We want to build a battery vacuum slab lifter for stone yards and paving contractors. It hangs on a crane hook and picks up sawn stone or concrete slabs: 600 kg lying flat, 300 kg hanging upright. There's no socket or air line beside the stacks. The smallest slab it has to grip is 900 x 400 mm. The hoists are low, so I want no more than 400 mm from the hook's seat to the slab, and the whole lifter under 50 kg. The hook is up to 25 mm wide and 30 mm deep at its seat.

EN 13155 applies. For us that means twice the load held at the point where the warning starts, five minutes' hold with a warning if the power dies, and two separate actions to let go. A slab should be safe to lift within 15 seconds of setting down, and a charge should last 100 lifts. It works in rain and stone slurry. The buyers run these themselves and pay for every repair, so whatever seals on the stone must be replaceable on site without tools. The gripping end must also come off by hand, because they'll want other sizes later.

Plan on 150 a year, at no more than €1,900 each in parts and labour. We're a sheet metal and machining shop. There's no money for moulds or dies, and our press brake can't close a deep, narrow box.

## Design

## How much vacuum, over what area

A 600 kg slab weighs 5.9 kN. I set the warning at -60 kPa, so twice the load needs 11.8 kN / 60 kPa = 0.196 m² inside the seal, and the same pad has to fit a slab only 400 wide.

| Choice | Option | Result at the limits |
|---|---|---|
| Pad | one round | 500 bore: wider than the slab |
| | two round | 353 bores plus 25.5 rims: about 404 wide |
| | **one oblong** | 760 x 350 fits |
| Layout | battery on top of the body | adds 101 to a 362 hook height: 463 |
| | **pump, reserve and battery in a row** | 362 |
| Vacuum reserve | separate round tank, 120 across | 23 longer, and the lug still needs a bulkhead |
| | **compartment of the body** | 97 long, its end plate is the bulkhead |
| Release | solenoid valve | needs power to change state |
| | **hand slide valve** | stays put without power |
| Battery | lithium | lighter, but dearer |
| | **sealed lead, 12 V 5 Ah** | 1.8 kg, cheap to replace |

The seal encloses 709 x 299 mm, or 0.211 m². At -60 kPa that holds 12.7 kN, 2.15 times the flat load.

## A pad the owner can repair

The plate is 30 mm aluminium, about 20 kg. Steel of that thickness would weigh 59 kg and break the mass limit alone. The thickness takes a 12 mm seal groove below and 19 mm blind stud holes above, which leave 11 mm closed.

A 15 mm closed-cell sponge strip presses into the 14 mm groove and pulls out by hand. It stands 8 mm proud. A 3 mm rubber face inside it stops the squeeze at 5 mm and helps hold the upright slab by friction. A mesh disc in the port keeps grit out.

## Taking 6.3 kN from hook to pad

Slab and lifter together pull (600 + 44) x 9.81 = 6.3 kN.

- **Lug:** 12.7 mm S355. Above the eye 16 mm remains, so tear-out is 6,318 / (2 x 16 x 12.7) = 16 MPa.
- **Shackle:** a 2 t bow shackle with a 16 mm bolt. It leaves 46 mm across and 34 mm between crown and lug for the hook.
- **Pad pins:** two of 12 mm, 244 apart, in double shear. Each plane carries 1.58 kN, or 14 MPa.
- **Cradle:** 4.76 mm plate. Each cheek pulls 22 mm outside the studs. Over about 89 mm of floor that gives 1,580 x 22.4 / (89 x 4.76² / 6) = 105 MPa. In 3.04 mm sheet it would be about 250 MPa, beyond S235's yield. Twice the slab, less the two stud holes in that strip, gives 239 MPa even in the plate, which is at yield: the floor needs a closer sum or more thickness before release.
- **Handle:** 9 mm bar, also welded to the lug's peak. The longer span is then 200 mm, and the lifter's 432 N gives 150 MPa with fixed ends and 300 with free ones, below 355.

For upright slabs the lug runs down the rear wall to a second eye. The pins then lie along the pull, so the cradle's cheek bears on the rear wall. The reserve's end plate runs down to the wall's lower edge to back it there.

## Getting the vacuum, and keeping it

The reserve holds 90.9 x 185.9 x 119.9 mm less its cable tube: 2.0 L. The pad adds up to 1.1 L before the seal is squeezed. The pump sweeps about 9.2 cm³ at 50 turns a second, or 0.46 L/s, and reaches -80 kPa. Starting with air in the reserve, -60 kPa takes about 3.1 / 0.46 x ln(80/20) = 9.3 s.

The diaphragm needs at most 1,530 mm² x 0.08 MPa x 3 mm = 0.37 N·m at the shaft. The motor gives 0.6 N·m at peak, so it needs no gearbox.

A non-return valve screws straight into the reserve, so no tube, filter bowl or push-in joint behind it holds the load. The pump starts at -65 kPa and stops at -70.

## Letting go on purpose only

A sleeve slides 10 mm over three O-rings. It shuts off the reserve at about 2.7 mm and vents the pad at about 5.7 mm, so letting go doesn't empty the reserve. A sprung button stops it after 2 mm, while the pad is still joined to the reserve. The user holds the button in and slides the sleeve: two actions.

A drain cock or a plain coupling would vent a held slab in one action. So the reserve drains through a plug that only a spanner opens, and on the coupling a lock ring has to be turned a quarter before the collar slides.

## A body for our brake, without moulds

The body is a U of 3.04 mm sheet, 440 x 126 x 226. Its rear flange is only 82 deep, because the brake can't close the full depth. The reserve is welded in through that opening, then a flat plate closes it.

Below, and at the end under the filter, the body is open, and splash would reach the pump. A folded splash plate 10 mm under the pump shields it from both. Its sides are only 20 high, which our brake can fold, and water runs off it through a 4 mm gap at the reserve.

| Pieces | Material | Process |
|---|---|---|
| Casing, rear wall, tank wall and end, tray, guard | mild steel S235 | laser, folded where needed |
| Cradle, seats, shelf rails | mild steel S235 | laser; cradle folded |
| Pump shelf, splash plate, end cover | steel DC01 | laser, folded |
| Lug; handle | structural steel S355 | laser and drilled; bent bar |
| Bosses; conduit and pin sleeves | mild steel S235 | turned; sawn tube |
| Pad plate | aluminium 6061-T6 | milled, anodised |
| Pad face | rubber NBR | engraved and cut |
| Pad pins | alloy steel 42CrMo4 | turned, cross-drilled |
| Valve core; sleeve and nut | brass C360; aluminium 6061-T6 | turned; core also milled |
| Lock button; bush | stainless steel 303; brass C360 | turned |
| Lock spring | stainless steel 304 | coiled |
| Control box and lid | PA12 | nylon powder printing |
| Box and lid seals; overlay | foam; PET | cut |
| Board | FR4 | etched, assembled |

Printing the box avoids a mould, which 150 a year wouldn't repay within the cost aim. The weldment is zinc-plated, and the reserve is lined with epoxy.

Pump, non-return valves, fittings, switches, gauge, filter, battery and shackle are bought, so owners can replace them singly.

## Hoses, leads and warnings

A 12 mm bore hose runs from the valve round the gauge end to a quick coupling on the pad. A tee feeds the gauge and a switch, so both read the real grip. Suction tubes are 8 mm. Leads cross the reserve inside a welded tube and loop below the board, so that it lifts out for unplugging.

Power passes a 10 A time-lag fuse, and the controller stops a stalled pump. A 9 V cell feeds lamp and sounder if the 12 V fail.

## Assembly and repair

1. Weld the reserve, tray and rails into the casing, close the rear, then add sleeves, lug and handle. Leak-test, plate and line.
2. Screw switch, non-return valve and drain plug into the reserve, then slide in the pump on its shelf from the end and screw it fast. The splash plate follows below it in the same way.
3. Fit control box, filter with guard, shackle and valve.
4. Fit the panel parts, gauge, hose and battery, then the end cover with two bolts.
5. Seat the body in the saddles of the pad, which is built first, push in the pins, clip them and couple the hose.

To change the pad, take out the two front linch pins, pull both pad pins, turn the coupling's lock ring and lift its collar. Once the new pad is coupled, the ring must be turned back.

## Check against the brief

| Target | Verdict |
|---|---|
| 600 kg flat, held twice | met by calculation for a slab gripped at its centre: 2.15 times at -60 kPa. Twice needs -56, so the makers must confirm that the switches warn within 4 kPa. The cradle's floor is at yield under twice the slab, so it needs the closer sum or more thickness; off centre, and by proof load, to be tested |
| 300 kg upright, held twice | missed: hung 11 degrees off plumb, twice the load pulls 5.8 kN along the pad and leaves 11.6 kN across it, so it needs a friction coefficient of 0.50, doubtful on wet slurry. Securing chains, drawn tight under the slab's lower edge before the lift, must carry twice its weight without help from friction, and the slab has to stand on bearers that leave them room |
| 900 x 400 slab | met: 760 x 350 |
| Hook to slab, 400 | met: 362 |
| Under 50 kg | to be weighed: 44 kg estimated without the chains, 43.4 in the pieces and the rest in leads, welds and lining, which leaves 6 kg for the chains |
| Hook 25 x 30 | met flat: 46 x 34; upright to be tried, as the hook's curl comes near the pad's edge |
| Safe in 15 s | about 9.3 s for the vacuum; to be tested. Upright slabs need their chains on first, so there 15 s is unlikely to be enough; the buyer has yet to say whether the chains may take longer |
| 100 lifts a charge | not shown: at 15 s and 6 A each, 2.5 Ah, but the rated 5 Ah hold for a 20-hour discharge, and at 6 A little over half can be drawn. To be tested, with a larger battery if it falls short |
| Five minutes without power | to be tested: from -65 to -60 kPa only 2.0 x 5 / 101 = 0.1 L of air may leak in |
| Warning on power loss | own 9 V cell; to be tested |
| Two actions to release | met at the valve, which takes two; the coupling does so only while its lock ring is turned shut, so a ring that closes by itself must be found; the drain plug opens only with a spanner |
| Seal and pad changed by hand | met |
| Rain and slurry | to be tested: the splash plate shields the pump from below and from the end under the filter, but leaves gaps, and the motor's heat must be checked with the plate on |
| 150 a year, no moulds or dies, our brake | no moulds or dies: met, none is used; our brake: the guard, 97 deep on a 133 web, is still to be checked against our punches |
| €1,900 | not costed: prices and the hours for 150 a year must be worked out before release; the lead battery, folded body, built-in reserve and printed box serve it |

Some weak spots stay open. A 30 mm slab gripped 300 above its middle hangs 11 degrees off plumb, and further if gripped lower, so the lowest safe grip must be worked out. Changing between flat and upright means moving the shackle with the lifter unloaded. The pad plate is stiffer than the load asks, so mass could still come out. There is one seal and no second holding device, so nobody may stand under the load. The chains must go round flat slabs too, as soon as these hang just clear of the stack, pulled through with a hooked rod so that no hand gets underneath, and be sized to catch 600 kg when the vacuum fails; they take time at each lift and add to the 44 kg.

I haven't yet drawn the chains into the model that follows, and they hold up its release. Still to be worked out are where they hook onto the lifter, how they are drawn tight round slabs of every size, and whether they keep within the 6 kg.

design.py (build123d, millimetres) builds the pieces and their assembly, and ends with product, the parts list, where each made piece names the folder of its shop programs. Its other words: bodies: what moves as one, the first standing still; joins: how the copies of a body hold; joints: a tree, each at 0 in the pose drawn; after: joints that move first; holds_by: the pair that keeps a setting, or hand, or load; stops: copies that meet at the end of a range; loops: pins that close a linkage; springs: their two ends; cables: drawn only; order: each copy with the way it comes from, and how far; show: about six seconds of the product at work; comes_out: pulls right out; slack: loose by nature, but captive; along: threaded on before the wire is fixed; bends: pressed aside as the other moves; yearly: how many are made in a year; spec: the ratings, loads, sizes and flows of such a product; drives: what moves each axis; tools: tool points with their payload. Part 1 of 3:

FILE: design.py
"""Battery vacuum slab lifter: a folded steel body with pump, reserve and slide valve, pinned to an interchangeable pad.

X runs along the body toward the gauge, Y across it toward the handle, Z up from the stone. The lug stands at x = 0.
"""
import math

from build123d import *


# Pipe threads, ISO 228: major diameter and pitch. All but the drain plug's are set with anaerobic sealant, which also holds the elbows' angles
G38, G14, G18 = 16.66, 13.16, 9.73
G_PITCH, G18_PITCH = 1.337, 0.907
G38_CORE, G14_CLEAR = 15.48, 13.5  # 39/64 inch tap drill; clearance hole

# Sheet and plate in the shop's gauges, with the inside radii of their bends
SHEET, SHEET_R = 3.04, 3.5
THIN, THIN_R = 1.9, 2
PLATE, PLATE_R = 4.76, 5
LUG_T = 12.7
SLIP = 0.1  # play of a boss, tube or tab in its hole; the weld beads that close it are left out
FOLD_GAP = 0.5  # play against a folded wall, at each side
M4_CLEAR, M5_CLEAR = 4.5, 5.5

# Pad
PAD_L, PAD_W, PAD_T, PAD_R, PAD_EDGE = 760, 350, 30, 50, 0.5
GROOVE_W, GROOVE_DEPTH, GROOVE_INSET = 14, 12, 18  # inset: from the rim to the groove's middle
GASKET_W, GASKET_H = 15, 20  # drawn without vacuum, which squeezes it by 5 until the face lies on the stone
PAD_Z = GASKET_H - GROOVE_DEPTH
PAD_TOP = PAD_Z + PAD_T
FACE_T, FACE_INSET, FACE_PORT, FACE_SLOT = 3, 30, 24, 5  # the slot joins the port to the channel inside the gasket
TREAD_PITCH, TREAD_GROOVE, TREAD_DEPTH = 36, 0.6, 0.3
PORT_X, PORT_THREAD = 244, 14
STRAINER_D, STRAINER_T, STRAINER_SEAT, STRAINER_ROOM = 30, 1, 30.4, 4  # keeps grit out of valve and reserve; the face holds its rim
STUD_D, STUD_L, STUD_IN, STUD_THREAD, STUD_DRILL = 6, 30, 12, 14, 19
END_STUD_X, END_STUD_PITCH = 191, 30
PIN_STUD_X, PIN_STUD_Y = 22, 44  # two studs beside each end of a pad pin

# Casing
LEFT, RIGHT, WIDTH, BOTTOM, TOP = -237, 203, 126, 46, 272
INSIDE = WIDTH - 2 * SHEET
CEILING = TOP - SHEET
SEAM_Z = 190  # the brake can't close so deep a U: below this the rear wall is a plate, butt-welded and ground flush
WALL_CORNER, HANG_HOLE = 5, (-215, 69, 6)  # the rear wall hangs by this hole in the zinc bath: x, z, diameter
NOTCH_END, NOTCH_Z, NOTCH_W = -222, 244.5, 15  # in the front wall's edge at the control end

# Cradle and pad pins
CRADLE_L, CRADLE_W = 400, WIDTH + 2 + 2 * PLATE
CHEEK = ((43, 26), (97, 53), (132, 53), (CRADLE_L / 2, 20))  # corners of the wavy edge: x, height
CHEEK_R = 20
PIN_D, PIN_L, PIN_HOLE, PIN_X, PIN_Z = 12, 166, 12.6, 122, 76
STUDS = [(side * END_STUD_X, k * END_STUD_PITCH) for side in (-1, 1) for k in (-1, 0, 1)]
STUDS += [(x + dx, y) for x in (-PIN_X, PIN_X) for dx in (-PIN_STUD_X, PIN_STUD_X) for y in (-PIN_STUD_Y, PIN_STUD_Y)]
PIN_TAPER, PIN_TAPER_L, CROSS_HOLE, CROSS_Y = 15, 6, 5, 73.5
PIN_TIP = PIN_D - 2 * PIN_TAPER_L * math.tan(math.radians(PIN_TAPER))
BUSH_D, BUSH_WALL = 17.2, 2.3  # 3/8 inch pipe, welded from inside on dummy pins
SEAT_Y, SEAT_W, SEAT_R, SEAT_MOUTH, SEAT_TOP, SEAT_TAB = 24, 36, 8.9, 28, 82, (16, 4)  # saddles that hold the sleeves in line with the cheeks' holes
SEATS = [(x, y) for x in (-PIN_X, PIN_X) for y in (-SEAT_Y, SEAT_Y)]
LINCH_D, LINCH_L, LINCH_EYE = 4.5, 36, 11
RING_D, RING_WIRE, RING_LEAN = 40, 2.4, 5

# Reserve: a folded wall and an end plate, welded into the casing, close 2 litres. The end plate is the bulkhead under the lug,
# and runs down to the walls' lower edge: there it backs the rear wall, on which the cradle's cheek bears under an upright slab.
# The reserve is lined with epoxy, and drains through the rear wall at the level of its floor
TANK_LEFT, TANK_RIGHT, TANK_FLOOR = -2, 95, 80
TANK_W = INSIDE - SLIP  # the plates are set against the front wall, and the rear wall is laid on their edges afterwards
BOSS_D, BOSS_H, BOSS_SPIGOT = 22, 10, 18  # G1/4 ports
LINE_Y, LINE_Z = 42, 245
SUCTION_Y, SUCTION_Z, SENSOR_Y, SENSOR_Z, DRAIN_X, DRAIN_Z = -30, 240, 30, 200, 50, 90
TANK_CHECK_L, TANK_TUBE_BEND = 30, 36  # the reserve's own non-return valve, and the length of the S in its tube
CONDUIT_D, CONDUIT_WALL, CONDUIT_OUT, CONDUIT_Y, CONDUIT_Z = 20, 2, 6, 8, 243
CONDUIT_L = TANK_RIGHT - TANK_LEFT + 2 * CONDUIT_OUT

# Handle, lug and shackle
HANDLE_D, HANDLE_X, HANDLE_L, HANDLE_Y, HANDLE_H, HANDLE_R = 9, -14, 384, 51, 59, 18
EYE_D, EYE_Z, EYE_CHAMFER = 18, 303, 1
SIDE_EYE = (135, 70)  # y, z of the eye for upright slabs: held 300 above its middle, a slab hangs 11 degrees off plumb
LUG_FOOT, LUG_SHOULDER, LUG_BACK = -53, (-25, 327), 121
BOLT_D, BOW_D, JAW, BOW_L, BOW_R, BOW_EYE = 16, 14, 22, 66, 30, 31  # bow: from the bolt to its crown, and its mean radius
BOLT_OUT, SPLIT_PIN_AT = 23, 17.5  # beyond the bow; with the jaw against the lug, the bolt ends 7 short of the valve's sleeve
BOW_DROP, BOW_SWING = 22.3, 162.3

# Slide valve, measured along Y from the front of its barrel
VALVE_X, VALVE_Z, VALVE_BOSS_D, VALVE_BOSS_SPIGOT, VALVE_BOSS_FOOT = 79, 300, 26, 22, 4
BARREL_D, BARREL_L, CORE_AF, CORE_HEX, CORE_PLAY = 20, 50, 22, 11, 0.12
THREAD_L, RELIEF_D, RELIEF_W = 10, 14.6, 2.5
STROKE = 10
SLEEVE_D, SLEEVE_L, FLANGE_D, FLANGE_L = 34, 40, 37, 8
RIB_FIRST, RIB_PITCH, RIB_COUNT, RIB_GAP, RIB_ROOT = 12, 4, 5, 1.5, 32
# The O-rings 16 x 2 lie in the core and the ports in necks between them, so a ring meets only the sleeve's 20 degree ramps
SEAL_AT, SEAL_W, SEAL_ROOT, SEAL_CORD = (17.5, 34.5, 43.5), 2.65, 16.5, 2
TANK_PORTS, PAD_PORTS, PORT_D, PORT_NECK, PORT_NECK_W, PORT_OVERRUN = 29.5, 39, 3.5, 17, 4, 2.5
TANK_BORE, TANK_BORE_OFF, PAD_BORE = 7, 2.8, 10  # the tank's bore passes beside the lock
LOW_LAND = 19  # between the middle ring and the pad's neck, so that the air passes as soon as that ring is free
CHAMBER, CHAMBER_D, RAMP_L, LEAD_IN = (19, 28), 22.2, 3, (0.5, 1.4)
# Lock: a button springs out ahead of the sleeve as the valve opens, 2 short of the stroke's end, and must be held in to release.
# Pushed against it, the sleeve still joins pad and reserve, and is 3.5 short of venting. Heights are from the axis
LOCK_AT, LOCK_D, LOCK_PLAY, LOCK_TOP, LOCK_TRAVEL = 5, 6, 0.1, 12.6, 3.2
LOCK_POCKET, LOCK_FLOOR, LOCK_RIM, LOCK_BORE, LOCK_CAP = 8, 1.8, 1, 4, 1.2
LOCK_BUSH_D, LOCK_BUSH_L, LOCK_BUSH_TIGHT = 9, 2.8, 0.04
LOCK_SPRING_D, LOCK_WIRE, LOCK_COILS, LOCK_SPRING_FREE = 3.6, 0.4, 8, 12.5
LOCK_FOOT = LOCK_FLOOR + LOCK_TRAVEL
LOCK_L, LOCK_SEAT, LOCK_SPRING_L = LOCK_TOP - LOCK_FOOT, LOCK_FOOT + LOCK_RIM, LOCK_TOP - LOCK_CAP - LOCK_FLOOR
NUT_AF, NUT_L, NUT_FACE, NUT_CHAMFER = 27, 12, 26, 1.5

# G3/8 fittings and hose
ELBOW_FEMALE, ELBOW_MALE, TAIL_BODY, BARB_L = 19, 18, 22, 18
VALVE_BOSS_H = VALVE_Z - ELBOW_MALE - TOP
FRONT_ELBOW_Y, REAR_ELBOW_Y = -CORE_HEX - ELBOW_FEMALE, BARREL_L + NUT_L + ELBOW_FEMALE
HOSE_D, HOSE_BORE, HOSE_LEAN, HOSE_HEADING = 18, 12, 30, 58
HOSE_START, CLIP_AT = ELBOW_MALE + TAIL_BODY, 49  # from an elbow's centre
TEE_AT, TEE_BODY, TEE_BRANCH = 88, 10, REAR_ELBOW_Y - WIDTH / 2  # a banjo screws the tee to the rear wall
BANJO_L, BANJO_AT, BANJO_STOP, SMALL_ELBOW_MALE, SMALL_ELBOW_FEMALE, PAD_SWITCH_L = 18, 7, 10, 13, 16, 40
HOSE_LOOP = ((168, 100, 168), (222, 117, 146), (268, 105, 128))
PLUG_HEX, SOCKET_Z, SOCKET_L, ADAPTOR_L, COLLAR_LIFT = 6, 45, 29, 24, 3
COLLAR_RING, COLLAR_LUG, COLLAR_PLAY, COLLAR_TURN = 3, 5, 0.2, 90  # lock ring: its lugs bar the collar until they stand over the collar's notches
PAD_ELBOW_Z = SOCKET_Z + SOCKET_L + ADAPTOR_L + ELBOW_FEMALE
PUSH_RISE, PUSH_REACH, PUSH_STOP = 16, 20, 6  # push-in fittings: elbow's height, length of the socket, tube stop
TUBE_D, TUBE_BORE = 8, 6

# Gauge, 40 mm with a three-hole flange
GAUGE_X, GAUGE_Y, GAUGE_D, GAUGE_FLANGE, GAUGE_FLANGE_T, GAUGE_PCD, GAUGE_SWEEP = 147, 22, 40, 61, 2, 51, 270
GAUGE_SCREWS = [(GAUGE_PCD / 2 * math.cos(math.radians(a)), GAUGE_PCD / 2 * math.sin(math.radians(a))) for a in (90, 210, 330)]
GAUGE_BACK, GAUGE_FITTING_L, GAUGE_STOP, GAUGE_TUBE_D, GAUGE_TUBE_BORE, GAUGE_LOOP_Z = 28, 26, 14, 6, 4, 198

# Pump shelf, pump and filter
SHELF_LEFT, SHELF_RIGHT, SHELF_TOP, SHELF_H = -236, -85, 229, 26
SHELF_SCREWS = ((-204, 218), (-96, 218))
SHELF_W, SHELF_NOTCH = INSIDE - 2 * FOLD_GAP, (-217, 53)  # its corners clear the guard's bolts
RAIL_H, RAIL_RAMP, RAIL_STOP = 10, (12, 4), (7, 8)  # it slides in on two rails, up to their stops
# Splash plate, under the pump and up the casing's open end; water runs off it through the gap at the reserve
SPLASH_LEFT, SPLASH_RIGHT, SPLASH_Z, SPLASH_TOP, SPLASH_H = -237, -6, 86, 164, 20
SPLASH_SCREWS = ((-227, 97), (-60, 97))
SHELF_UNDER = SHELF_TOP - THIN
MOUNT_H, PUMP_FOOT, PUMP_FEET = 15, 36, [(x, y) for x in (-15, 80) for y in (-22, 22)]
PUMP_X, PUMP_Y, PUMP_Z = -182, -12, SHELF_UNDER - MOUNT_H - PUMP_FOOT
THROW, DIAPHRAGM_Z, DIAPHRAGM_T, HEAD_W, HEAD_PORT_X, HEAD_PORT_Z, MOTOR_END = 3, -48, 1.5, 76, 10, -63, 120
NECK_D, NECK_Z, HEAD_SEAM, HEAD_SCREWS = 28, -40, 8, 56
ROD_FOOT_D, HEAD_DISH, FLAP_POCKET = 26, 4.5, 12  # the head's dish follows the diaphragm at the end of its stroke; the inlet flap lies sunk in it
FLAP_IN, FLAP_OUT = (HEAD_PORT_X, 12, DIAPHRAGM_Z - 7), (14, -10, DIAPHRAGM_Z - 9.8)
MOTOR_BLADE_Y, MOTOR_BLADE_Z = 10, 12
CHECK_X, CHECK_L = -221, 56
FILTER_W, FILTER_SCREWS, FILTER_THREAD = 52, (-16, 16), 12

# Filter guard
GUARD_END, GUARD_BOTTOM, GUARD_TOP = -312, 156, 243
GUARD_TAB = ((-231, GUARD_BOTTOM), (-215, 164), (-215, 219), (-236, 229), (-241, GUARD_TOP))
GUARD_SLOT, GUARD_SLOT_SIZE = (-262, 193), (61, 21)
GUARD_BOLTS = ((-224, 171), (-224, 212))  # the upper ones are tapped into the walls, so that the shelf passes
GUARD_W = WIDTH + 2 * (FOLD_GAP + SHEET)
FILTER_X, FILTER_SCREW_Z = GUARD_END + SHEET + FILTER_W / 2, 235

# End cover and battery bay
COVER_X, COVER_TOP, COVER_BOTTOM, COVER_EAR_BOTTOM, COVER_EAR = 210, 263, 146, 178, 22
COVER_BOLT = (195, 237)
COVER_W = WIDTH + 2 * (FOLD_GAP + THIN)
TRAY_L, TRAY_TOP, TRAY_COPE = 107, 128, 12  # its inner corners are cut off, so that the reserve's seal welds run past unbroken
BATTERY, BATTERY_Y = (90, 70, 101), -20.5  # 12 V 5 Ah, upright, 107 over its blades
BATTERY_GAP = 4.6  # to the cover
BATTERY_X = COVER_X - THIN - BATTERY_GAP - BATTERY[0] / 2
POLE_X, POLE_Y, POLE_H = 30, -26, 6
BLADE_T, BLADE_W, BLADE_L, FLAG_AT, FLAG_L = 0.8, 6.3, 8, 8.5, 12  # blades and flag receptacles to DIN 46244
BUFFER, BUFFER_Z, TANK_BUFFER_T, COVER_BUFFER_T = (44, 40), 205, 25, 6  # foam at both ends of the battery, close under the cover's bolts, squeezed by about a quarter
STRAP_X, STRAP_W, STRAP_T = 161, 20, 1.5
CELL, CELL_SNAPS, CELL_SNAP_H = (48.5, 26.5, 17.5), 12.7, 3  # the alarm's 9 V block, IEC 6LR61 size
HOLDER, HOLDER_FLOOR, HOLDER_X, HOLDER_Y, HOLDER_SCREWS = (55, 31, 23), 7, 167, 39, (-15, 15)
HOLDER_THREAD = 5.5  # blind inserts: the floor stays closed under the cell, and the next length of screw still has room

# Rear wall of the battery bay, a finger's length from its open end: x, z, thread
PANEL_X = 174
FUSE_HOLE, SWITCH_HOLE, JACK_HOLE = (PANEL_X, 251, 12), (PANEL_X, 226, 19), (PANEL_X, 201, 12)
FUSE_DEPTH, SWITCH_DEPTH, JACK_DEPTH = 32, 22, 16
PANEL_PITCH, PANEL_PLAY, PANEL_NUT_H = 1, 0.3, 3

# Control box, measured from its middle on the top face
BOX_X = -135
BOX_SEAL, BOX_SEAL_T, BOX_SEAL_GAP = (140, 96, 10), 4, 2.8  # this seal and the lid's are squeezed by 30 %
LID_SEAL, LID_SEAL_T, LID_SEAL_GAP = (122, 80, 5), 2, 1.4
BOX_FLANGE, BOX_FLANGE_TOP = (134, 90, 8), 9
BOX_LID, BOX_LID_TOP = (126, 84, 7), 18
TUB_L, TUB_W, TUB_CORNER, TUB_DEPTH, BOX_WALL = 118, 72, 20, 38, 2.5
BOX_SCREWS, BOX_SCREW_SEAT, BOX_STOP = (110, 68), 13.5, 8
OVERLAY, OVERLAY_T, OVERLAY_RECESS = (102, 72, 4), 0.125, 0.4  # a closed film, 0.2 above the keys: they are pressed, and the lamps seen, through it
SOUNDER_Z, SOUNDER_NECK, INLET_Z, INLET_HOLE = -21, 12, -24, 18
LEAD_D, THIN_LEAD_D, SIGNAL_LEAD_D, SENSOR_CABLE_D, PAIR_D = 2.4, 1.8, 1.3, 4, 3
INLET_RING = 5.6
INLET_LEADS = [(INLET_RING * math.cos(math.radians(60 * k)), INLET_RING * math.sin(math.radians(60 * k)), d)  # y, z and diameter in the grommet
               for k, d in enumerate((PAIR_D, LEAD_D, LEAD_D, LEAD_D, LEAD_D, PAIR_D))] + [(0, 0, SENSOR_CABLE_D)]
BOARD, BOARD_T, BOARD_Z, BOARD_SCREWS = (96, 58, 3), 1.6, 9.4, (86, 48)
PANEL_Y, KEY_D, KEY_WINDOW, LAMP_D, PANEL_H = 13, 9, 14, 3, 6.4
KEY_X, CHARGE_LAMP_X, ALARM_LAMP_X, STATE_LAMP_X = (-40, 40), (-27, -18, -9, 0), 11, (20, 29)
LAMP_X = (*CHARGE_LAMP_X, ALARM_LAMP_X, *STATE_LAMP_X)
PLUG_Y, CELL_PLUG_X, SUPPLY_PLUG_X, PUMP_PLUG_X, PAD_PLUG_X, SENSOR_PLUG_X, SOUNDER_PLUG_X = -19, 37, 25, 8, -6, -18.5, -30
SIGNAL_PITCH, SIGNAL_PLUG_H, CELL_PITCH = 2.5, 10, 2
POWER_PLUG, POWER_PLUG_H, POWER_PLUG_KEY, POWER_PITCH, POWER_PIN_HOLE = (15.5, 8.1), 24, 2.6, 7.2, 4.5  # XT60, mated

# Places that follow from the sizes
DOWN_HOSE = Vector(math.sin(math.radians(HOSE_LEAN)), 0, -math.cos(math.radians(HOSE_LEAN)))
OUT_HOSE = Vector(math.cos(math.radians(HOSE_HEADING)), math.sin(math.radians(HOSE_HEADING)), 0)
REAR_ELBOW, PAD_ELBOW = Vector(VALVE_X, REAR_ELBOW_Y, VALVE_Z), Vector(PORT_X, 0, PAD_ELBOW_Z)
TEE = REAR_ELBOW + DOWN_HOSE * TEE_AT
BANJO = Vector(TEE.X, WIDTH / 2 - SHEET, TEE.Z)
SWITCH_ELBOW = BANJO - Vector(0, BANJO_L + SMALL_ELBOW_MALE, 0)
GAUGE_LOOP = Vector(TEE.X, BANJO.Y - BANJO_AT, GAUGE_LOOP_Z), Vector(GAUGE_X, GAUGE_Y, GAUGE_LOOP_Z)
TANK_OUTLET = Vector(TANK_LEFT - BOSS_H - TANK_CHECK_L, SUCTION_Y, SUCTION_Z)
PUMP_INLET = Vector(PUMP_X + HEAD_PORT_X, PUMP_Y + HEAD_W / 2, PUMP_Z + HEAD_PORT_Z)
ABOVE = (Align.CENTER, Align.CENTER, Align.MIN)
BELOW = (Align.CENTER, Align.CENTER, Align.MAX)


# ---------------------------------------------------------------- sketches that several pieces use

def half_section(*points):
    """Half the section of a round piece, as (radius, z)."""
    with BuildSketch(Plane.XZ) as sketch:
        Polygon(*points, align=None)
    return sketch.sketch


def ring(outer, inner, z=0):
    with BuildSketch(Plane.XY.offset(z)) as sketch:
        Circle(outer / 2)
        if inner:
            Circle(inner / 2, mode=Mode.SUBTRACT)
    return sketch.sketch


def hexagon(across_flats, z=0):
    with BuildSketch(Plane.XY.offset(z)) as sketch:
        RegularPolygon(across_flats / 2, 6, major_radius=False)
    return sketch.sketch


def channel(plane, width, height, thickness, radius):
    """Section of a sheet folded to a U: the web's outside lies on the plane's x axis, the legs rise along its y."""
    with BuildSketch(plane) as sketch:
        with Locations((0, height)):
            RectangleRounded(width, 2 * height, radius + thickness)
            RectangleRounded(width - 2 * thickness, 2 * (height - thickness), radius, mode=Mode.SUBTRACT)
            Rectangle(2 * width, 2 * height, align=(Align.CENTER, Align.MIN), mode=Mode.SUBTRACT)
    return sketch.sketch


def pad_outline(inset, z=0):
    with BuildSketch(Plane.XY.offset(z)) as sketch:
        RectangleRounded(PAD_L - 2 * inset, PAD_W - 2 * inset, PAD_R - inset)
    return sketch.sketch


def pad_band(width):
    """A band along the middle of the gasket's groove."""
    with BuildSketch() as sketch:
        add(pad_outline(GROOVE_INSET - width / 2))
        add(pad_outline(GROOVE_INSET + width / 2), mode=Mode.SUBTRACT)
    return sketch.sketch


def tub_outline(grow, z=0):
    """The control box below its flange; the cut corners leave steel for the four screws."""
    with BuildSketch(Plane.XY.offset(z)) as sketch:
        Rectangle(TUB_L + 2 * grow, TUB_W + 2 * grow)
        chamfer(sketch.vertices(), TUB_CORNER + grow / 2)
        fillet(sketch.vertices(), 5 + grow)
    return sketch.sketch


def bore_section(path, outer, inner):
    with BuildSketch(Plane(path @ 0, z_dir=path % 0)) as sketch:
        Circle(outer / 2)
        if inner:
            Circle(inner / 2, mode=Mode.SUBTRACT)
    return sketch.sketch


def side_view(z):
    """The plane y = 0 of a piece whose origin lies at height z: sketches on it take the product's heights."""
    return Plane((0, 0, -z), x_dir=(1, 0, 0), z_dir=(0, -1, 0))


# ---------------------------------------------------------------- pad

def make_pad_plate():
    with BuildPart() as plate:
        extrude(pad_outline(0), PAD_T)
        chamfer(plate.edges().filter_by(Plane.XY), PAD_EDGE)
        extrude(pad_band(GROOVE_W), GROOVE_DEPTH, mode=Mode.SUBTRACT)
        with Locations((PORT_X, 0, PAD_T)):  # G3/8 port
            CounterBoreHole(G38_CORE / 2, G38 / 2, PORT_THREAD)
        with Locations((PORT_X, 0, 0)):  # the strainer's seat, and room behind its mesh
            Cylinder(STRAINER_SEAT / 2, STRAINER_T, align=ABOVE, mode=Mode.SUBTRACT)
            Cylinder(FACE_PORT / 2, STRAINER_ROOM, align=ABOVE, mode=Mode.SUBTRACT)
        with Locations(*[(x, y, PAD_T) for x, y in STUDS]):  # blind M6 threads keep the pad tight
            CounterBoreHole(2.5, STUD_D / 2, STUD_THREAD, STUD_DRILL)
    return plate.part


def make_pad_gasket():
    with BuildPart() as gasket:
        extrude(pad_band(GASKET_W), GASKET_H)
    return gasket.part


def tread_lines():
    """The grooves of the diamond pattern, from end to end; they run out into the channel inside the gasket."""
    half_l, half_w = PAD_L / 2 - FACE_INSET + 1, PAD_W / 2 - FACE_INSET + 1
    lines = []
    for k in range(-int((half_l + half_w) / TREAD_PITCH) + 1, int((half_l + half_w) / TREAD_PITCH)):
        x = k * TREAD_PITCH
        low, high = max(-half_w, -half_l - x), min(half_w, half_l - x)
        lines += [((x + low, side * low), (x + high, side * high)) for side in (1, -1)]
    return lines


def make_pad_face():
    with BuildPart() as face:
        extrude(pad_outline(FACE_INSET), FACE_T)
        with Locations((PORT_X, 0, FACE_T)):
            Hole(FACE_PORT / 2)
            Box(PAD_L / 2, FACE_SLOT, FACE_T, align=(Align.MIN, Align.CENTER, Align.MAX), mode=Mode.SUBTRACT)
        for hand in (0, 1):
            with BuildSketch(Plane.XY.offset(FACE_T)):
                for start, end in tread_lines()[hand::2]:
                    with Locations((Vector(start) + Vector(end)) / 2):
                        Rectangle(math.dist(start, end), TREAD_GROOVE, rotation=-45 if hand else 45)
            extrude(amount=-TREAD_DEPTH, mode=Mode.SUBTRACT)
    return face.part


def make_strainer():
    with BuildPart() as strainer:
        extrude(ring(STRAINER_D, 7), STRAINER_T)
        with PolarLocations(8, 7):
            Hole(3)
    return strainer.part


def make_cradle():
    with BuildPart() as cradle:
        extrude(channel(Plane.YZ, CRADLE_W, 60, PLATE, PLATE_R), CRADLE_L / 2, both=True)
        with BuildSketch(Plane.XZ) as cheek:
            Polygon((-CRADLE_L / 2, -1), (CRADLE_L / 2, -1), *CHEEK[::-1], *[(-x, z) for x, z in CHEEK], align=None)
            fillet(cheek.vertices().filter_by(lambda v: abs(v.X) < CRADLE_L / 2 - 1), CHEEK_R)
            with Locations(*[(x, PIN_Z - PAD_TOP) for x in (-PIN_X, PIN_X)]):
                Circle(PIN_HOLE / 2, mode=Mode.SUBTRACT)
        extrude(amount=CRADLE_W, both=True, mode=Mode.INTERSECT)
        with Locations(*[(x, y, PLATE) for x, y in STUDS]):
            Hole(3.3, PLATE)
        with Locations(*SEATS):
            Box(SEAT_TAB[0] + 2 * SLIP, PLATE + 2 * SLIP, PLATE, align=ABOVE, mode=Mode.SUBTRACT)
    return cradle.part


def make_seat():
    """Drawn flat: its y is the product's height. The flared mouth leads a pin sleeve down into the round."""
    floor, centre = PAD_TOP + PLATE, PIN_Z - BUSH_D / 2 + SEAT_R
    half = [(SEAT_TAB[0] / 2, floor - SEAT_TAB[1]), (SEAT_TAB[0] / 2, floor), (SEAT_W / 2, floor), (SEAT_W / 2, SEAT_TOP), (SEAT_MOUTH / 2, SEAT_TOP), (SEAT_R, centre)]
    with BuildPart() as seat:
        with BuildSketch() as blank:
            Polygon(*half, *[(-x, z) for x, z in half[::-1]], align=None)
            fillet(blank.vertices().group_by(Axis.Y)[-1], 1.5)
            with Locations((0, centre)):
                Circle(SEAT_R, mode=Mode.SUBTRACT)
        extrude(amount=PLATE)
    return seat.part


def make_pad_pin():
    with BuildPart() as pin:
        revolve(half_section((0, 0), (PIN_D / 2, 0), (PIN_D / 2, PIN_L / 2 - PIN_TAPER_L), (PIN_TIP / 2, PIN_L / 2), (0, PIN_L / 2)), Axis.Z)
        mirror(about=Plane.XY)
        with Locations((0, 0, -CROSS_Y), (0, 0, CROSS_Y)):
            Cylinder(CROSS_HOLE / 2, 2 * PIN_D, rotation=(90, 0, 0), mode=Mode.SUBTRACT)
    return pin.part


def make_linch_pin():
    """Origin on the axis of the pad pin."""
    with BuildPart() as pin:
        head, tip = PIN_D / 2, PIN_D / 2 - LINCH_L
        revolve(half_section((0, tip), (1.5, tip), (LINCH_D / 2, tip + 1), (LINCH_D / 2, head), (4, head), (4, 14), (3, 15), (0, 15)), Axis.Z)
        with Locations((0, 0, LINCH_EYE)):
            Cylinder(RING_WIRE / 2 + 0.05, 10, rotation=(0, 90, 0), mode=Mode.SUBTRACT)
    return pin.part


def make_linch_ring():
    """Origin in the linch pin's head."""
    with BuildPart() as loop:
        with BuildLine(Plane.XZ) as wire:
            straight = Line((0, 0), (5, 0))
            shoulder = JernArc(straight @ 1, (1, 0), RING_D / 2 - 5, -90)
            side = Line(shoulder @ 1, (RING_D / 2, -RING_D / 2))
            JernArc(side @ 1, (0, -1), RING_D / 2, -90)
        sweep(bore_section(wire.wire(), RING_WIRE, 0), wire.wire())
        mirror(about=Plane.YZ)
    return loop.part


# ---------------------------------------------------------------- welded body

def wall_holes(plane):
    """The holes that both walls have."""
    with BuildSketch(plane) as holes:
        with Locations((-PIN_X, PIN_Z), (PIN_X, PIN_Z)):
            Circle(BUSH_D / 2 + SLIP)
        with Locations(*SHELF_SCREWS, *SPLASH_SCREWS, GUARD_BOLTS[0], COVER_BOLT):
            Circle(M5_CLEAR / 2)
        with Locations(GUARD_BOLTS[1]):
            Circle(2.5)
    return holes.sketch


def make_casing():
    """Origin on the top face, under the lug."""
    with BuildPart() as casing:
        extrude(channel(Plane((LEFT, 0, 0), x_dir=(0, -1, 0), z_dir=(1, 0, 0)), WIDTH, TOP - BOTTOM, SHEET, SHEET_R), RIGHT - LEFT)
        with BuildSketch():  # top face
            with Locations((BOX_X, 0)):
                add(tub_outline(0.5))
                with GridLocations(*BOX_SCREWS, 2, 2):
                    Circle(M4_CLEAR / 2)
            with Locations((VALVE_X, FRONT_ELBOW_Y)):
                Circle(VALVE_BOSS_SPIGOT / 2 + SLIP)
            with Locations((GAUGE_X, GAUGE_Y)):
                Circle(GAUGE_D / 2 + 0.5)
                with Locations(*GAUGE_SCREWS):
                    Circle(1.5)
        extrude(amount=-SHEET, mode=Mode.SUBTRACT)
        extrude(wall_holes(side_view(TOP)), WIDTH, both=True, mode=Mode.SUBTRACT)
        with BuildSketch(side_view(TOP)):  # rear wall
            for x, z, d in (FUSE_HOLE, SWITCH_HOLE, JACK_HOLE):
                with Locations((x, z)):
                    Circle((d + PANEL_PLAY) / 2)
            with Locations((TEE.X, TEE.Z)):
                Circle(G14_CLEAR / 2)
            add(rear_wall_outline())
        extrude(amount=-WIDTH, mode=Mode.SUBTRACT)
        with BuildSketch(side_view(TOP)):  # front wall
            with Locations((LEFT, NOTCH_Z)):
                SlotOverall(2 * (NOTCH_END - LEFT), NOTCH_W)
        extrude(amount=WIDTH, mode=Mode.SUBTRACT)
        fillet(casing.edges().filter_by(Axis.Y).group_by(Axis.Z)[0], WALL_CORNER)
    return casing.part


def rear_wall_outline():
    with BuildSketch() as outline:
        with Locations((LEFT, BOTTOM)):
            Rectangle(RIGHT - LEFT, SEAM_Z - BOTTOM, align=Align.MIN)
    return outline.sketch


def make_rear_wall():
    """Drawn flat: its y is the product's height."""
    with BuildPart() as wall:
        extrude(rear_wall_outline(), SHEET)
        fillet(wall.edges().filter_by(Axis.Z).group_by(Axis.Y)[0], WALL_CORNER)
        extrude(wall_holes(Plane.XY), SHEET, mode=Mode.SUBTRACT)
        with Locations(HANG_HOLE[:2]):
            Hole(HANG_HOLE[2] / 2)
        with Locations((DRAIN_X, DRAIN_Z)):
            Hole(BOSS_SPIGOT / 2 + SLIP)
    return wall.part


def tank_outline(plane, bottom):
    """The reserve across the casing, in the product's y and z; it is cut back where it passes the casing's rear flange."""
    with BuildSketch(plane) as outline:
        rear = TANK_W / 2 - FOLD_GAP
        Polygon((-TANK_W / 2, bottom), (TANK_W / 2, bottom), (TANK_W / 2, SEAM_Z - 10), (rear, SEAM_Z - 5), (rear, CEILING), (-TANK_W / 2, CEILING), align=None)
        fillet(outline.vertices().filter_by(lambda v: v.Y > CEILING - 1), SHEET_R)
        with Locations((CONDUIT_Y, CONDUIT_Z)):
            Circle(CONDUIT_D / 2 + SLIP, mode=Mode.SUBTRACT)
    return outline.sketch


def make_tank_wall():
    """The reserve's floor and its wall toward the battery. Origin under the reserve's middle; the edges follow the inside of the casing."""
    length, height = TANK_RIGHT - TANK_LEFT, CEILING - TANK_FLOOR
    with BuildPart() as wall:
        extrude(channel(Plane.XZ.shift_origin((-length / 2, 0, 0)), 2 * length, height, SHEET, SHEET_R), TANK_W / 2, both=True)
        split(bisect_by=Plane.YZ.offset(SHEET - length / 2), keep=Keep.TOP)
        across = Plane.YZ.shift_origin((0, 0, -TANK_FLOOR))
        extrude(tank_outline(across, TANK_FLOOR), length, both=True, mode=Mode.INTERSECT)
    return wall.part


def make_tank_end():
    """The bulkhead toward the pump; below the reserve's floor it is seal-welded on both sides and round its foot. Drawn flat: its y is the product's height."""
    with BuildPart() as end:
        extrude(tank_outline(Plane.XY, BOTTOM), SHEET)
        with Locations((SUCTION_Y, SUCTION_Z), (SENSOR_Y, SENSOR_Z)):
            Hole(BOSS_SPIGOT / 2 + SLIP)
    return end.part


def weld_boss(diameter, height, spigot, thread, foot=0):
    """A tapped socket that stands on z = 0, piloted in the sheet below; a foot spreads it into that sheet."""
    with BuildPart() as boss:
        Cylinder(diameter / 2, height, align=ABOVE)
        Cylinder(spigot / 2, SHEET, align=BELOW)
        chamfer(boss.edges().filter_by(GeomType.CIRCLE).sort_by(Axis.Z)[-1], 1)
        chamfer(boss.edges().filter_by(GeomType.CIRCLE).sort_by(Axis.Z)[0], 0.5)
        if foot:
            revolve(half_section((0, 0), (diameter / 2 + foot, 0), (diameter / 2 + foot, 1), (diameter / 2, foot), (0, foot)), Axis.Z)
        Hole(thread / 2)
    return boss.part


def make_valve_boss():
    return weld_boss(VALVE_BOSS_D, VALVE_BOSS_H, VALVE_BOSS_SPIGOT, G38, VALVE_BOSS_FOOT)


def make_tank_boss():
    return weld_boss(BOSS_D, BOSS_H, BOSS_SPIGOT, G14)


def make_conduit():
    """Takes the battery leads through the reserve."""
    with BuildPart() as tube:
        extrude(ring(CONDUIT_D, CONDUIT_D - 2 * CONDUIT_WALL), CONDUIT_L)
    return tube.part


def make_pin_sleeve():
    with BuildPart() as tube:
        extrude(ring(BUSH_D, BUSH_D - 2 * BUSH_WALL), WIDTH / 2, both=True)
    return tube.part


def make_lug():
    """Drawn flat: its x is the product's y, its y the product's height."""
    eye_y, eye_z = SIDE_EYE
    wall, peak = WIDTH / 2, (HANDLE_Y, TOP + HANDLE_H)
    with BuildPart() as lug:
        with BuildSketch() as blank:
            Polygon((LUG_FOOT, TOP), (wall, TOP), (wall, eye_z + 2), (wall + 14, eye_z + 2), (eye_y - 24, eye_z - 24), (eye_y + 24, eye_z - 24),
                    (eye_y + 24, eye_z + 24), (LUG_BACK, eye_z + 70), (LUG_BACK, TOP - 1), peak, LUG_SHOULDER, align=None)
            fillet(blank.vertices().filter_by(lambda v: v.X > wall + 20 and v.Y < TOP - 10), 20)
            fillet(blank.vertices().filter_by(lambda v: v.Y > TOP - 10 and v.X in (LUG_BACK, LUG_SHOULDER[0])), 6)
            with Locations(peak):
                Circle(HANDLE_D / 2 + SLIP / 2, mode=Mode.SUBTRACT)
            with Locations((0, EYE_Z), SIDE_EYE):
                Circle(EYE_D / 2, mode=Mode.SUBTRACT)
        extrude(amount=LUG_T)
        chamfer(lug.edges().filter_by(GeomType.CIRCLE).filter_by(lambda e: e.is_closed), EYE_CHAMFER)
    return lug.part


def make_handle():
    with BuildPart() as handle:
        with BuildLine(Plane.XZ) as path:
            FilletPolyline((-HANDLE_L / 2, 0), (-HANDLE_L / 2, HANDLE_H), (HANDLE_L / 2, HANDLE_H), (HANDLE_L / 2, 0), radius=HANDLE_R)
        sweep(bore_section(path.wire(), HANDLE_D, 0), path.wire())
    return handle.part


def make_battery_tray():
    """Origin on its underside, against the reserve. The strap passes a slot and a notch in the front edge."""
    with BuildPart() as tray:
        with BuildSketch() as blank:
            Rectangle(TRAY_L, TANK_W, align=(Align.MIN, Align.CENTER))
            chamfer(blank.vertices().group_by(Axis.X)[0], TRAY_COPE)
            with Locations((STRAP_X - TANK_RIGHT, BATTERY_Y + (BATTERY[1] + STRAP_T) / 2)):
                SlotOverall(STRAP_W + 6, 4, mode=Mode.SUBTRACT)
            with Locations((STRAP_X - TANK_RIGHT, BATTERY_Y - BATTERY[1] / 2 + 1)):
                RectangleRounded(STRAP_W + 6, 10, 2, align=(Align.CENTER, Align.MAX), mode=Mode.SUBTRACT)
            with Locations(*[(HOLDER_X + x - TANK_RIGHT, HOLDER_Y) for x in HOLDER_SCREWS]):
                Circle(1.7, mode=Mode.SUBTRACT)
        extrude(amount=SHEET)
    return tray.part


def make_shelf_rail():
    """Drawn flat, with its origin in the corner that the shelf's leg runs up to."""
    entry = SHELF_LEFT - SHELF_RIGHT + 2
    with BuildPart() as rail:
        with BuildSketch():
            Polygon((entry, -RAIL_H), (RAIL_STOP[0], -RAIL_H), RAIL_STOP, (0, RAIL_STOP[1]), (0, 0), (entry + RAIL_RAMP[0], 0), (entry, -RAIL_RAMP[1]), align=None)
        extrude(amount=PLATE)
    return rail.part


# ---------------------------------------------------------------- sheet pieces that are screwed on

def make_pump_shelf():
    """Origin on its top face, at the product's x = 0."""
    with BuildPart() as shelf:
        extrude(channel(Plane((SHELF_LEFT, 0, 0), x_dir=(0, -1, 0), z_dir=(1, 0, 0)), SHELF_W, SHELF_H, THIN, THIN_R), SHELF_RIGHT - SHELF_LEFT)
        with Locations(*[(SHELF_NOTCH[0], side * (SHELF_NOTCH[1] + 10)) for side in (-1, 1)]):
            Box(40, 20, SHELF_H, align=(Align.MAX, Align.CENTER, Align.MAX), mode=Mode.SUBTRACT)
        with Locations(*[(PUMP_X + x, PUMP_Y + y) for x, y in PUMP_FEET]):
            Hole(M4_CLEAR / 2, THIN)
        with Locations((CHECK_X, LINE_Y)):
            Hole(G14_CLEAR / 2, THIN)
        with BuildSketch(side_view(SHELF_TOP)):
            with Locations(*SHELF_SCREWS):
                Circle(M5_CLEAR / 2)
        extrude(amount=WIDTH, both=True, mode=Mode.SUBTRACT)
    return shelf.part


def make_splash_plate():
    """Origin under its floor, at the product's x = 0. Its end stands in the casing's opening and reaches just above the filter guard's lower edge."""
    bend = THIN + THIN_R
    with BuildPart() as plate:
        extrude(channel(Plane((SPLASH_LEFT + bend, 0, 0), x_dir=(0, 1, 0), z_dir=(1, 0, 0)), SHELF_W, SPLASH_H, THIN, THIN_R), SPLASH_RIGHT - SPLASH_LEFT - bend)
        with BuildSketch(Plane.XZ):  # the bend between floor and end
            with Locations((SPLASH_LEFT, 0)):
                Rectangle(bend, bend, align=Align.MIN)
            with Locations((SPLASH_LEFT + bend, bend)):
                Circle(bend, mode=Mode.INTERSECT)
                Circle(THIN_R, mode=Mode.SUBTRACT)
        extrude(amount=SHELF_W / 2 - bend, both=True)
        with BuildSketch(Plane.YZ.offset(SPLASH_LEFT)):
            with Locations((0, bend)):
                Rectangle(SHELF_W, SPLASH_TOP - SPLASH_Z - bend, align=(Align.CENTER, Align.MIN))
        extrude(amount=THIN)
        with BuildSketch(side_view(SPLASH_Z)):
            with Locations(*SPLASH_SCREWS):
                Circle(M5_CLEAR / 2)
        extrude(amount=WIDTH, both=True, mode=Mode.SUBTRACT)
    return plate.part


def make_filter_guard():
    """Origin on its lower edge, at the product's x = 0."""
    with BuildPart() as guard:
        extrude(channel(Plane((GUARD_END, 0, 0), x_dir=(0, -1, 0), z_dir=(0, 0, 1)), GUARD_W, 110, SHEET, SHEET_R), GUARD_TOP - GUARD_BOTTOM)
        with BuildSketch(side_view(GUARD_BOTTOM)) as side:
            Polygon((GUARD_END - 1, GUARD_BOTTOM), *GUARD_TAB, (GUARD_END - 1, GUARD_TOP), align=None)
            fillet(side.vertices().filter_by(lambda v: v.X > GUARD_END), 4)
            with Locations(GUARD_SLOT):
                SlotOverall(*GUARD_SLOT_SIZE, rotation=90, mode=Mode.SUBTRACT)
            with Locations(*GUARD_BOLTS):
                Circle(M5_CLEAR / 2, mode=Mode.SUBTRACT)
        extrude(amount=WIDTH, both=True, mode=Mode.INTERSECT)
        with BuildSketch(Plane.YZ.offset(GUARD_END)):  # the filter's screws
            with Locations(*[(y, FILTER_SCREW_Z - GUARD_BOTTOM) for y in FILTER_SCREWS]):
                Circle(M5_CLEAR / 2)
        extrude(amount=SHEET, mode=Mode.SUBTRACT)
    return guard.part


def make_end_cover():
    """Origin in the middle of its outer face's lower edge."""
    ear_z, height = COVER_EAR_BOTTOM - COVER_BOTTOM, COVER_TOP - COVER_BOTTOM
    with BuildPart() as cover:
        extrude(channel(Plane((0, 0, ear_z), x_dir=(0, 1, 0), z_dir=(0, 0, 1)), COVER_W, COVER_EAR, THIN, THIN_R), height - ear_z)
        fillet(cover.edges().filter_by(Axis.Y).group_by(Axis.X)[0], 5)
        with BuildSketch(Plane.YZ) as apron:
            Rectangle(COVER_W - 2 * (THIN + THIN_R), ear_z, align=(Align.CENTER, Align.MIN))
            fillet(apron.vertices().group_by(Axis.Y)[0], 2)
        extrude(amount=-THIN)
        with BuildSketch(side_view(COVER_BOTTOM)):
            with Locations((COVER_BOLT[0] - COVER_X, COVER_BOLT[1])):
                Circle(M5_CLEAR / 2)
        extrude(amount=WIDTH, both=True, mode=Mode.SUBTRACT)
    return cover.part


# ---------------------------------------------------------------- shackle: bolt along X, bow toward +Z

def make_shackle_bow():
    leg = (JAW + BOW_D) / 2
    with BuildPart() as bow:
        with BuildLine(Plane.XZ) as path:
            crown = CenterArc((0, BOW_L - BOW_R), BOW_R, 90, -115)
            TangentArc(crown @ 1, (leg, 10), tangent=crown % 1)
        sweep(bore_section(path.wire(), BOW_D - 0.5, 0), path.wire())
        with BuildSketch(Plane.YZ.offset(JAW / 2)):
            Circle(BOW_EYE / 2)
        eye = extrude(amount=BOW_D, mode=Mode.PRIVATE)
        add(eye.solid().fillet(3, eye.edges().filter_by(GeomType.CIRCLE)))
        with Locations((JAW / 2 + BOW_D, 0, 0)):  # spot face for the bolt's head and the nut
            Cylinder(BOW_EYE / 2 - 1, 5, rotation=(0, 90, 0), align=ABOVE, mode=Mode.SUBTRACT)
        mirror(about=Plane.YZ)
        Cylinder(BOLT_D / 2 + 0.25, 4 * JAW, rotation=(0, 90, 0), mode=Mode.SUBTRACT)
    return bow.part


def make_shackle_bolt():
    """Along Z, about the middle of the jaw."""
    seat = JAW / 2 + BOW_D
    tip = seat + BOLT_OUT
    with BuildPart() as bolt:
        extrude(hexagon(24, -seat), -10)
        revolve(half_section((0, -seat - 10), (11.5, -seat - 10), (14, -seat - 8.5), (14, -seat), (0, -seat)), Axis.Z, mode=Mode.INTERSECT)
        revolve(half_section((0, -seat), (BOLT_D / 2, -seat), (BOLT_D / 2, tip - 1.5), (BOLT_D / 2 - 1.5, tip), (0, tip)), Axis.Z)
        with Locations((0, 0, seat + SPLIT_PIN_AT)):
            Cylinder(1.7, 2 * BOLT_D, rotation=(0, 90, 0), mode=Mode.SUBTRACT)
    return bolt.part


def make_split_pin():
    """Its legs are spread after fitting."""
    reach = BOLT_D / 2 + 1.5
    with BuildPart() as pin:
        Cylinder(1.6, 2 * reach, rotation=(0, 90, 0))
        with Locations((-reach - 3, 0, 0)):
            Torus(3, 1.2)
        for side in (-1, 1):
            with Locations(Plane((reach - 0.5, 0, 0), z_dir=(1, 2 * side, 0))):
                Cylinder(0.9, 8, align=ABOVE)
    return pin.part


# ---------------------------------------------------------------- slide valve, along Z

def make_valve_core():
    """Two blind bores with a web between them, each with cross holes into a neck; the lock's pocket looks along +Y."""
    front, rear = -CORE_HEX - THREAD_L, BARREL_L + NUT_L + THREAD_L
    barrel, thread, relief = (BARREL_D - CORE_PLAY) / 2, G38 / 2, RELIEF_D / 2
    with BuildPart() as core:
        revolve(half_section((0, front), (thread - 1, front), (thread, front + 1), (thread, -CORE_HEX - RELIEF_W), (relief, -CORE_HEX - RELIEF_W),
                             (relief, -CORE_HEX), (barrel, -CORE_HEX), (barrel, BARREL_L - 1.5), (barrel - 0.5, BARREL_L), (relief, BARREL_L),
                             (relief, BARREL_L + RELIEF_W), (thread, BARREL_L + RELIEF_W), (thread, rear - 1), (thread - 1, rear), (0, rear)), Axis.Z)
        extrude(hexagon(CORE_AF), -CORE_HEX)
        for z in SEAL_AT:
            extrude(ring(BARREL_D, SEAL_ROOT, z), SEAL_W / 2, both=True, mode=Mode.SUBTRACT)
        for z in (TANK_PORTS, PAD_PORTS):
            extrude(ring(BARREL_D, PORT_NECK, z), PORT_NECK_W / 2, both=True, mode=Mode.SUBTRACT)
        extrude(ring(BARREL_D, LOW_LAND, SEAL_AT[1]), PAD_PORTS - SEAL_AT[1], mode=Mode.SUBTRACT)
        with Locations((0, -TANK_BORE_OFF, front)):
            Cylinder(TANK_BORE / 2, TANK_PORTS + PORT_OVERRUN - front, align=ABOVE, mode=Mode.SUBTRACT)
        with Locations((0, -TANK_BORE_OFF, TANK_PORTS + PORT_OVERRUN)):
            Cone(TANK_BORE / 2, 0, 0.3 * TANK_BORE, align=ABOVE, mode=Mode.SUBTRACT)
        extrude(ring(PAD_BORE, 0, rear), PAD_PORTS - PORT_OVERRUN - rear, mode=Mode.SUBTRACT)
        with Locations((0, 0, TANK_PORTS), (0, 0, PAD_PORTS)):
            Cylinder(PORT_D / 2, 2 * BARREL_D, rotation=(90, 0, 0), mode=Mode.SUBTRACT)
            Cylinder(PORT_D / 2, 2 * BARREL_D, rotation=(0, 90, 0), mode=Mode.SUBTRACT)
        with Locations(Plane((0, BARREL_D / 2, LOCK_AT), z_dir=(0, 1, 0))):
            CounterBoreHole(LOCK_POCKET / 2, LOCK_BUSH_D / 2, BARREL_D / 2 - LOCK_SEAT, BARREL_D / 2 - LOCK_FLOOR)
    return core.part


def make_valve_sleeve():
    """At "grip" its chamber bridges the middle O-ring. Slid forward it first closes on that ring, then uncovers the last one and vents the pad."""
    bore, flange, grip = BARREL_D / 2, FLANGE_D / 2, SLEEVE_D / 2
    mouth, start, end = bore + LEAD_IN[0], *CHAMBER
    with BuildPart() as sleeve:
        revolve(half_section((mouth, 0), (flange - 1, 0), (flange, 1), (flange, FLANGE_L - 1.5), (grip, FLANGE_L), (grip, SLEEVE_L - 1),
                             (grip - 1, SLEEVE_L), (mouth, SLEEVE_L), (bore, SLEEVE_L - LEAD_IN[1]), (bore, LEAD_IN[1])), Axis.Z)
        for k in range(RIB_COUNT):
            extrude(ring(FLANGE_D, RIB_ROOT, RIB_FIRST + k * RIB_PITCH), RIB_GAP, mode=Mode.SUBTRACT)
        revolve(half_section((bore, start), (CHAMBER_D / 2, start + RAMP_L), (CHAMBER_D / 2, end - RAMP_L), (bore, end)), Axis.Z, mode=Mode.SUBTRACT)
    return sleeve.part


def make_lock_button():
    """Origin under its rim; the spring lies in its bore."""
    with BuildPart() as button:
        Cylinder((LOCK_D - LOCK_PLAY) / 2, LOCK_L, align=ABOVE)
        chamfer(button.edges().sort_by(Axis.Z)[-1], 0.5)
        Cylinder(LOCK_POCKET / 2 - LOCK_PLAY, LOCK_RIM, align=ABOVE)
        Cylinder(LOCK_BORE / 2, LOCK_L - LOCK_CAP, align=ABOVE, mode=Mode.SUBTRACT)
    return button.part


def make_lock_bush():
    """Pressed into the core down to its shoulder, it guides the button and keeps it in."""
    with BuildPart() as bush:
        Cylinder((LOCK_BUSH_D + LOCK_BUSH_TIGHT) / 2, LOCK_BUSH_L, align=ABOVE)
        chamfer(bush.edges().sort_by(Axis.Z)[0], 0.3)
        Hole(LOCK_D / 2)
    return bush.part


def make_lock_spring():
    with BuildPart() as spring:
        extrude(ring(LOCK_SPRING_D, LOCK_SPRING_D - 2 * LOCK_WIRE), LOCK_SPRING_L)
    return spring.part


def make_valve_nut():
    """The sleeve's rear stop."""
    face, rim = NUT_FACE / 2, NUT_FACE / 2 + 2 * NUT_CHAMFER
    with BuildPart() as nut:
        extrude(hexagon(NUT_AF), NUT_L)
        revolve(half_section((G38 / 2, 0), (face, 0), (rim, NUT_CHAMFER), (rim, NUT_L - NUT_CHAMFER), (face, NUT_L), (G38 / 2, NUT_L)), Axis.Z, mode=Mode.INTERSECT)
    return nut.part


# ---------------------------------------------------------------- fittings and hoses

def make_elbow():
    """G3/8: the female leg along Z, the male leg along X."""
    with BuildPart() as elbow:
        Box(19, 19, 19)
        fillet(elbow.edges(), 5)
        Cylinder(8.9, ELBOW_MALE, rotation=(0, 90, 0), align=ABOVE)
        Cylinder(G38 / 2, ELBOW_MALE + THREAD_L, rotation=(0, 90, 0), align=ABOVE)
        revolve(half_section((0, 3), (8, 3), (10.5, 7), (10.5, ELBOW_FEMALE), (0, ELBOW_FEMALE)), Axis.Z)
        revolve(half_section((0, -6), (6, -6), (6, 8), (G38 / 2, 8), (G38 / 2, ELBOW_FEMALE), (0, ELBOW_FEMALE)), Axis.Z, mode=Mode.SUBTRACT)
        Cylinder(5.5, ELBOW_MALE + THREAD_L, rotation=(0, 90, 0), align=ABOVE, mode=Mode.SUBTRACT)
    return elbow.part


def barb(start, way=1):
    """Outline of a 12 mm hose barb from its root to its tip."""
    r = HOSE_BORE / 2
    return [(radius, start + way * z) for radius, z in ((r, 0), (r, 14), (r + 0.4, 14), (r - 0.6, BARB_L))]


def make_hose_tail():
    with BuildPart() as tail:
        extrude(hexagon(21, 7), 11)
        revolve(half_section((0, 0), (10.4, 0), (10.4, 18), (9, 19), (9, TAIL_BODY), *barb(TAIL_BODY), (0, TAIL_BODY + BARB_L)), Axis.Z)
        extrude(ring(G38, 0), THREAD_L + 1, mode=Mode.SUBTRACT)
        Hole(4.5)
    return tail.part


def make_hose_tee():
    """Takes the line of gauge and pad switch off the pad side of the valve; its G1/4 female branch points along X."""
    with BuildPart() as tee:
        revolve(half_section((0, -TEE_BODY - BARB_L), *barb(-TEE_BODY, -1)[::-1], (9.5, -TEE_BODY), (9.5, TEE_BODY), *barb(TEE_BODY), (0, TEE_BODY + BARB_L)), Axis.Z)
        Cylinder(9, TEE_BRANCH, rotation=(0, 90, 0), align=ABOVE)
        with Locations(Plane((TEE_BRANCH, 0, 0), z_dir=(1, 0, 0))):
            CounterBoreHole(3.5, G14 / 2, 9, TEE_BRANCH)
        Hole(4.5)
    return tee.part

def make_banjo():
    """Stands on the wall at z = 0 with its G1/4 thread through it, and has a G1/4 port on top; the 6 mm tube leaves along X."""
    with BuildPart() as banjo:
        Cylinder(9, BANJO_L - 5, align=ABOVE)
        extrude(hexagon(17, BANJO_L), -5)
        Cylinder(G14 / 2, 11, align=BELOW)
        with Locations(Plane((BANJO_STOP + 12, 0, BANJO_AT), z_dir=(1, 0, 0))):
            Cylinder(5.5, BANJO_STOP + 12, align=BELOW)
            CounterBoreHole(GAUGE_TUBE_BORE / 2, GAUGE_TUBE_D / 2, 12, BANJO_STOP + 12)
        with Locations((0, 0, BANJO_L)):
            CounterBoreHole(3.5, G14 / 2, 8.5)
    return banjo.part


def make_switch_elbow():
    """G1/4: the female leg along Z, the male leg along X."""
    with BuildPart() as elbow:
        Box(16, 16, 16)
        fillet(elbow.edges(), 4)
        Cylinder(7.5, SMALL_ELBOW_MALE, rotation=(0, 90, 0), align=ABOVE)
        Cylinder(G14 / 2, SMALL_ELBOW_MALE + 8, rotation=(0, 90, 0), align=ABOVE)
        revolve(half_section((0, 3), (6.5, 3), (8.5, 6), (8.5, SMALL_ELBOW_FEMALE), (0, SMALL_ELBOW_FEMALE)), Axis.Z)
        with Locations((0, 0, SMALL_ELBOW_FEMALE)):
            CounterBoreHole(4, G14 / 2, 9.5, SMALL_ELBOW_FEMALE + 4)
        Cylinder(3.5, SMALL_ELBOW_MALE + 8, rotation=(0, 90, 0), align=ABOVE, mode=Mode.SUBTRACT)
    return elbow.part


def make_short_hose():
    with BuildPart() as hose:
        extrude(ring(HOSE_D, HOSE_BORE), TEE_AT - TEE_BODY - HOSE_START)
    return hose.part


def make_hose():
    """From the tee, which is its origin, round the gauge end to the coupling."""
    start, end = DOWN_HOSE * TEE_BODY, PAD_ELBOW + OUT_HOSE * HOSE_START - TEE
    with BuildPart() as hose:
        with BuildLine() as path:
            first = Line(start, start + DOWN_HOSE * BARB_L)
            loop = Spline(first @ 1, *[Vector(p) - TEE for p in HOSE_LOOP], end + OUT_HOSE * BARB_L, tangents=(DOWN_HOSE, -OUT_HOSE))
            Line(loop @ 1, end)
        sweep(bore_section(path.wire(), HOSE_D, HOSE_BORE), path.wire())
    return hose.part


def make_hose_clip():
    """Worm-drive clip; its housing lies on the +X side, the worm along Y."""
    with BuildPart() as clip:
        extrude(ring(HOSE_D + 1.4, 0), 4.5, both=True)
        with Locations((HOSE_D / 2 + 3, 0, 0)):
            Cylinder(4, 14, rotation=(90, 0, 0))
        Hole(HOSE_D / 2)
    return clip.part


def make_clip_key():
    with BuildPart() as key:
        with BuildSketch(Plane.YZ.offset(HOSE_D / 2 + 3)):
            with Locations((15, 0)):
                RectangleRounded(11, 16, 3)
        extrude(amount=1.5, both=True)
        with Locations((HOSE_D / 2 + 3, 7, 0)):
            Cylinder(3.5, 6, rotation=(-90, 0, 0), align=ABOVE)
    return key.part


def make_ear_clip():
    with BuildPart() as clip:
        extrude(ring(HOSE_D + 1.2, 0), 3.5, both=True)
        with Locations((HOSE_D / 2 + 1, 0, 0)):
            Box(4, 6, 7)
        Hole(HOSE_D / 2)
    return clip.part


def make_coupling_plug():
    with BuildPart() as plug:
        extrude(hexagon(19), PLUG_HEX)
        revolve(half_section((0, -THREAD_L), (G38 / 2, -THREAD_L), (G38 / 2, 1), (6, 1), (6, 12), (4.8, 13.5), (4.8, 15), (6, 16.5), (6, 18), (5, 19), (5, 24), (4.5, 25), (0, 25)), Axis.Z)
        Hole(3.75)
    return plug.part


def make_coupling_socket():
    """Origin at its mouth, which looks down."""
    with BuildPart() as socket:
        extrude(hexagon(22, 20), SOCKET_L - 20)
        revolve(half_section((0, 0), (10.5, 0), (10.5, 2), (9.5, 2), (9.5, 20), (G38 / 2, 20), (G38 / 2, SOCKET_L + THREAD_L), (0, SOCKET_L + THREAD_L)), Axis.Z)
        revolve(half_section((0, 0), (6.5, 0), (6.03, 0.5), (6.03, 12), (5, 12), (5, 18), (0, 18)), Axis.Z, mode=Mode.SUBTRACT)
        Hole(3.75)
    return socket.part


def make_coupling_collar():
    top = 20 - COLLAR_RING - COLLAR_LIFT
    with BuildPart() as collar:
        revolve(half_section((9.55, 2), (11.5, 2), (12.5, 3), (12.5, 6), (11.5, 7), (11.5, 11), (12.5, 12), (12.5, top - 1), (11.5, top), (9.55, top)), Axis.Z)
        with Locations((0, 0, top)):  # notches for the lock ring's lugs
            Box(30, COLLAR_LUG + 1, COLLAR_LIFT + COLLAR_PLAY, align=BELOW, mode=Mode.SUBTRACT)
    return collar.part


def make_coupling_ring():
    """Drawn locked: its lugs stand a quarter turn away from the collar's notches."""
    with BuildPart() as lock:
        extrude(ring(25, 19.1, 20), -COLLAR_RING)
        with BuildSketch(Plane.XY.offset(20 - COLLAR_RING)):
            Circle(12.5)
            Rectangle(COLLAR_LUG, 30, mode=Mode.INTERSECT)
            Circle(9.55, mode=Mode.SUBTRACT)
        extrude(amount=COLLAR_PLAY - COLLAR_LIFT)
    return lock.part


def make_adaptor():
    with BuildPart() as adaptor:
        extrude(hexagon(21), ADAPTOR_L - 6)
        Cylinder(10.4, ADAPTOR_L, align=ABOVE)
        Cylinder(G38 / 2, ADAPTOR_L + THREAD_L, align=ABOVE)
        extrude(ring(G38, 0), THREAD_L + 1, mode=Mode.SUBTRACT)
        Hole(5.5)
    return adaptor.part


def make_push_elbow():
    """G1/4 swivel elbow; the thread points to -Z, the tube leaves along X."""
    with BuildPart() as elbow:
        extrude(hexagon(17), 6)
        Cylinder(G14 / 2, 8, align=BELOW)
        Cylinder(6, PUSH_RISE + 6, align=ABOVE)
        with Locations((0, 0, PUSH_RISE)):
            Cylinder(5.5, PUSH_REACH, rotation=(0, 90, 0), align=ABOVE)
            Cylinder(3.5, 30, align=BELOW, mode=Mode.SUBTRACT)
            Cylinder(TUBE_BORE / 2, PUSH_REACH, rotation=(0, 90, 0), align=ABOVE, mode=Mode.SUBTRACT)
        with BuildSketch(Plane((PUSH_STOP, 0, PUSH_RISE), z_dir=(1, 0, 0))):
            Circle(7)
            Circle(5, mode=Mode.SUBTRACT)
        extrude(amount=PUSH_REACH - PUSH_STOP - 2)
        with Locations((PUSH_STOP, 0, PUSH_RISE)):
            Cylinder(TUBE_D / 2, PUSH_REACH, rotation=(0, 90, 0), align=ABOVE, mode=Mode.SUBTRACT)
    return elbow.part


def make_push_straight():
    with BuildPart() as fitting:
        extrude(hexagon(17), 7)
        Cylinder(G14 / 2, 8, align=BELOW)
        Cylinder(7, PUSH_REACH, align=ABOVE)
        with Locations((0, 0, PUSH_REACH)):
            CounterBoreHole(TUBE_BORE / 2, TUBE_D / 2, PUSH_REACH - PUSH_STOP)
    return fitting.part
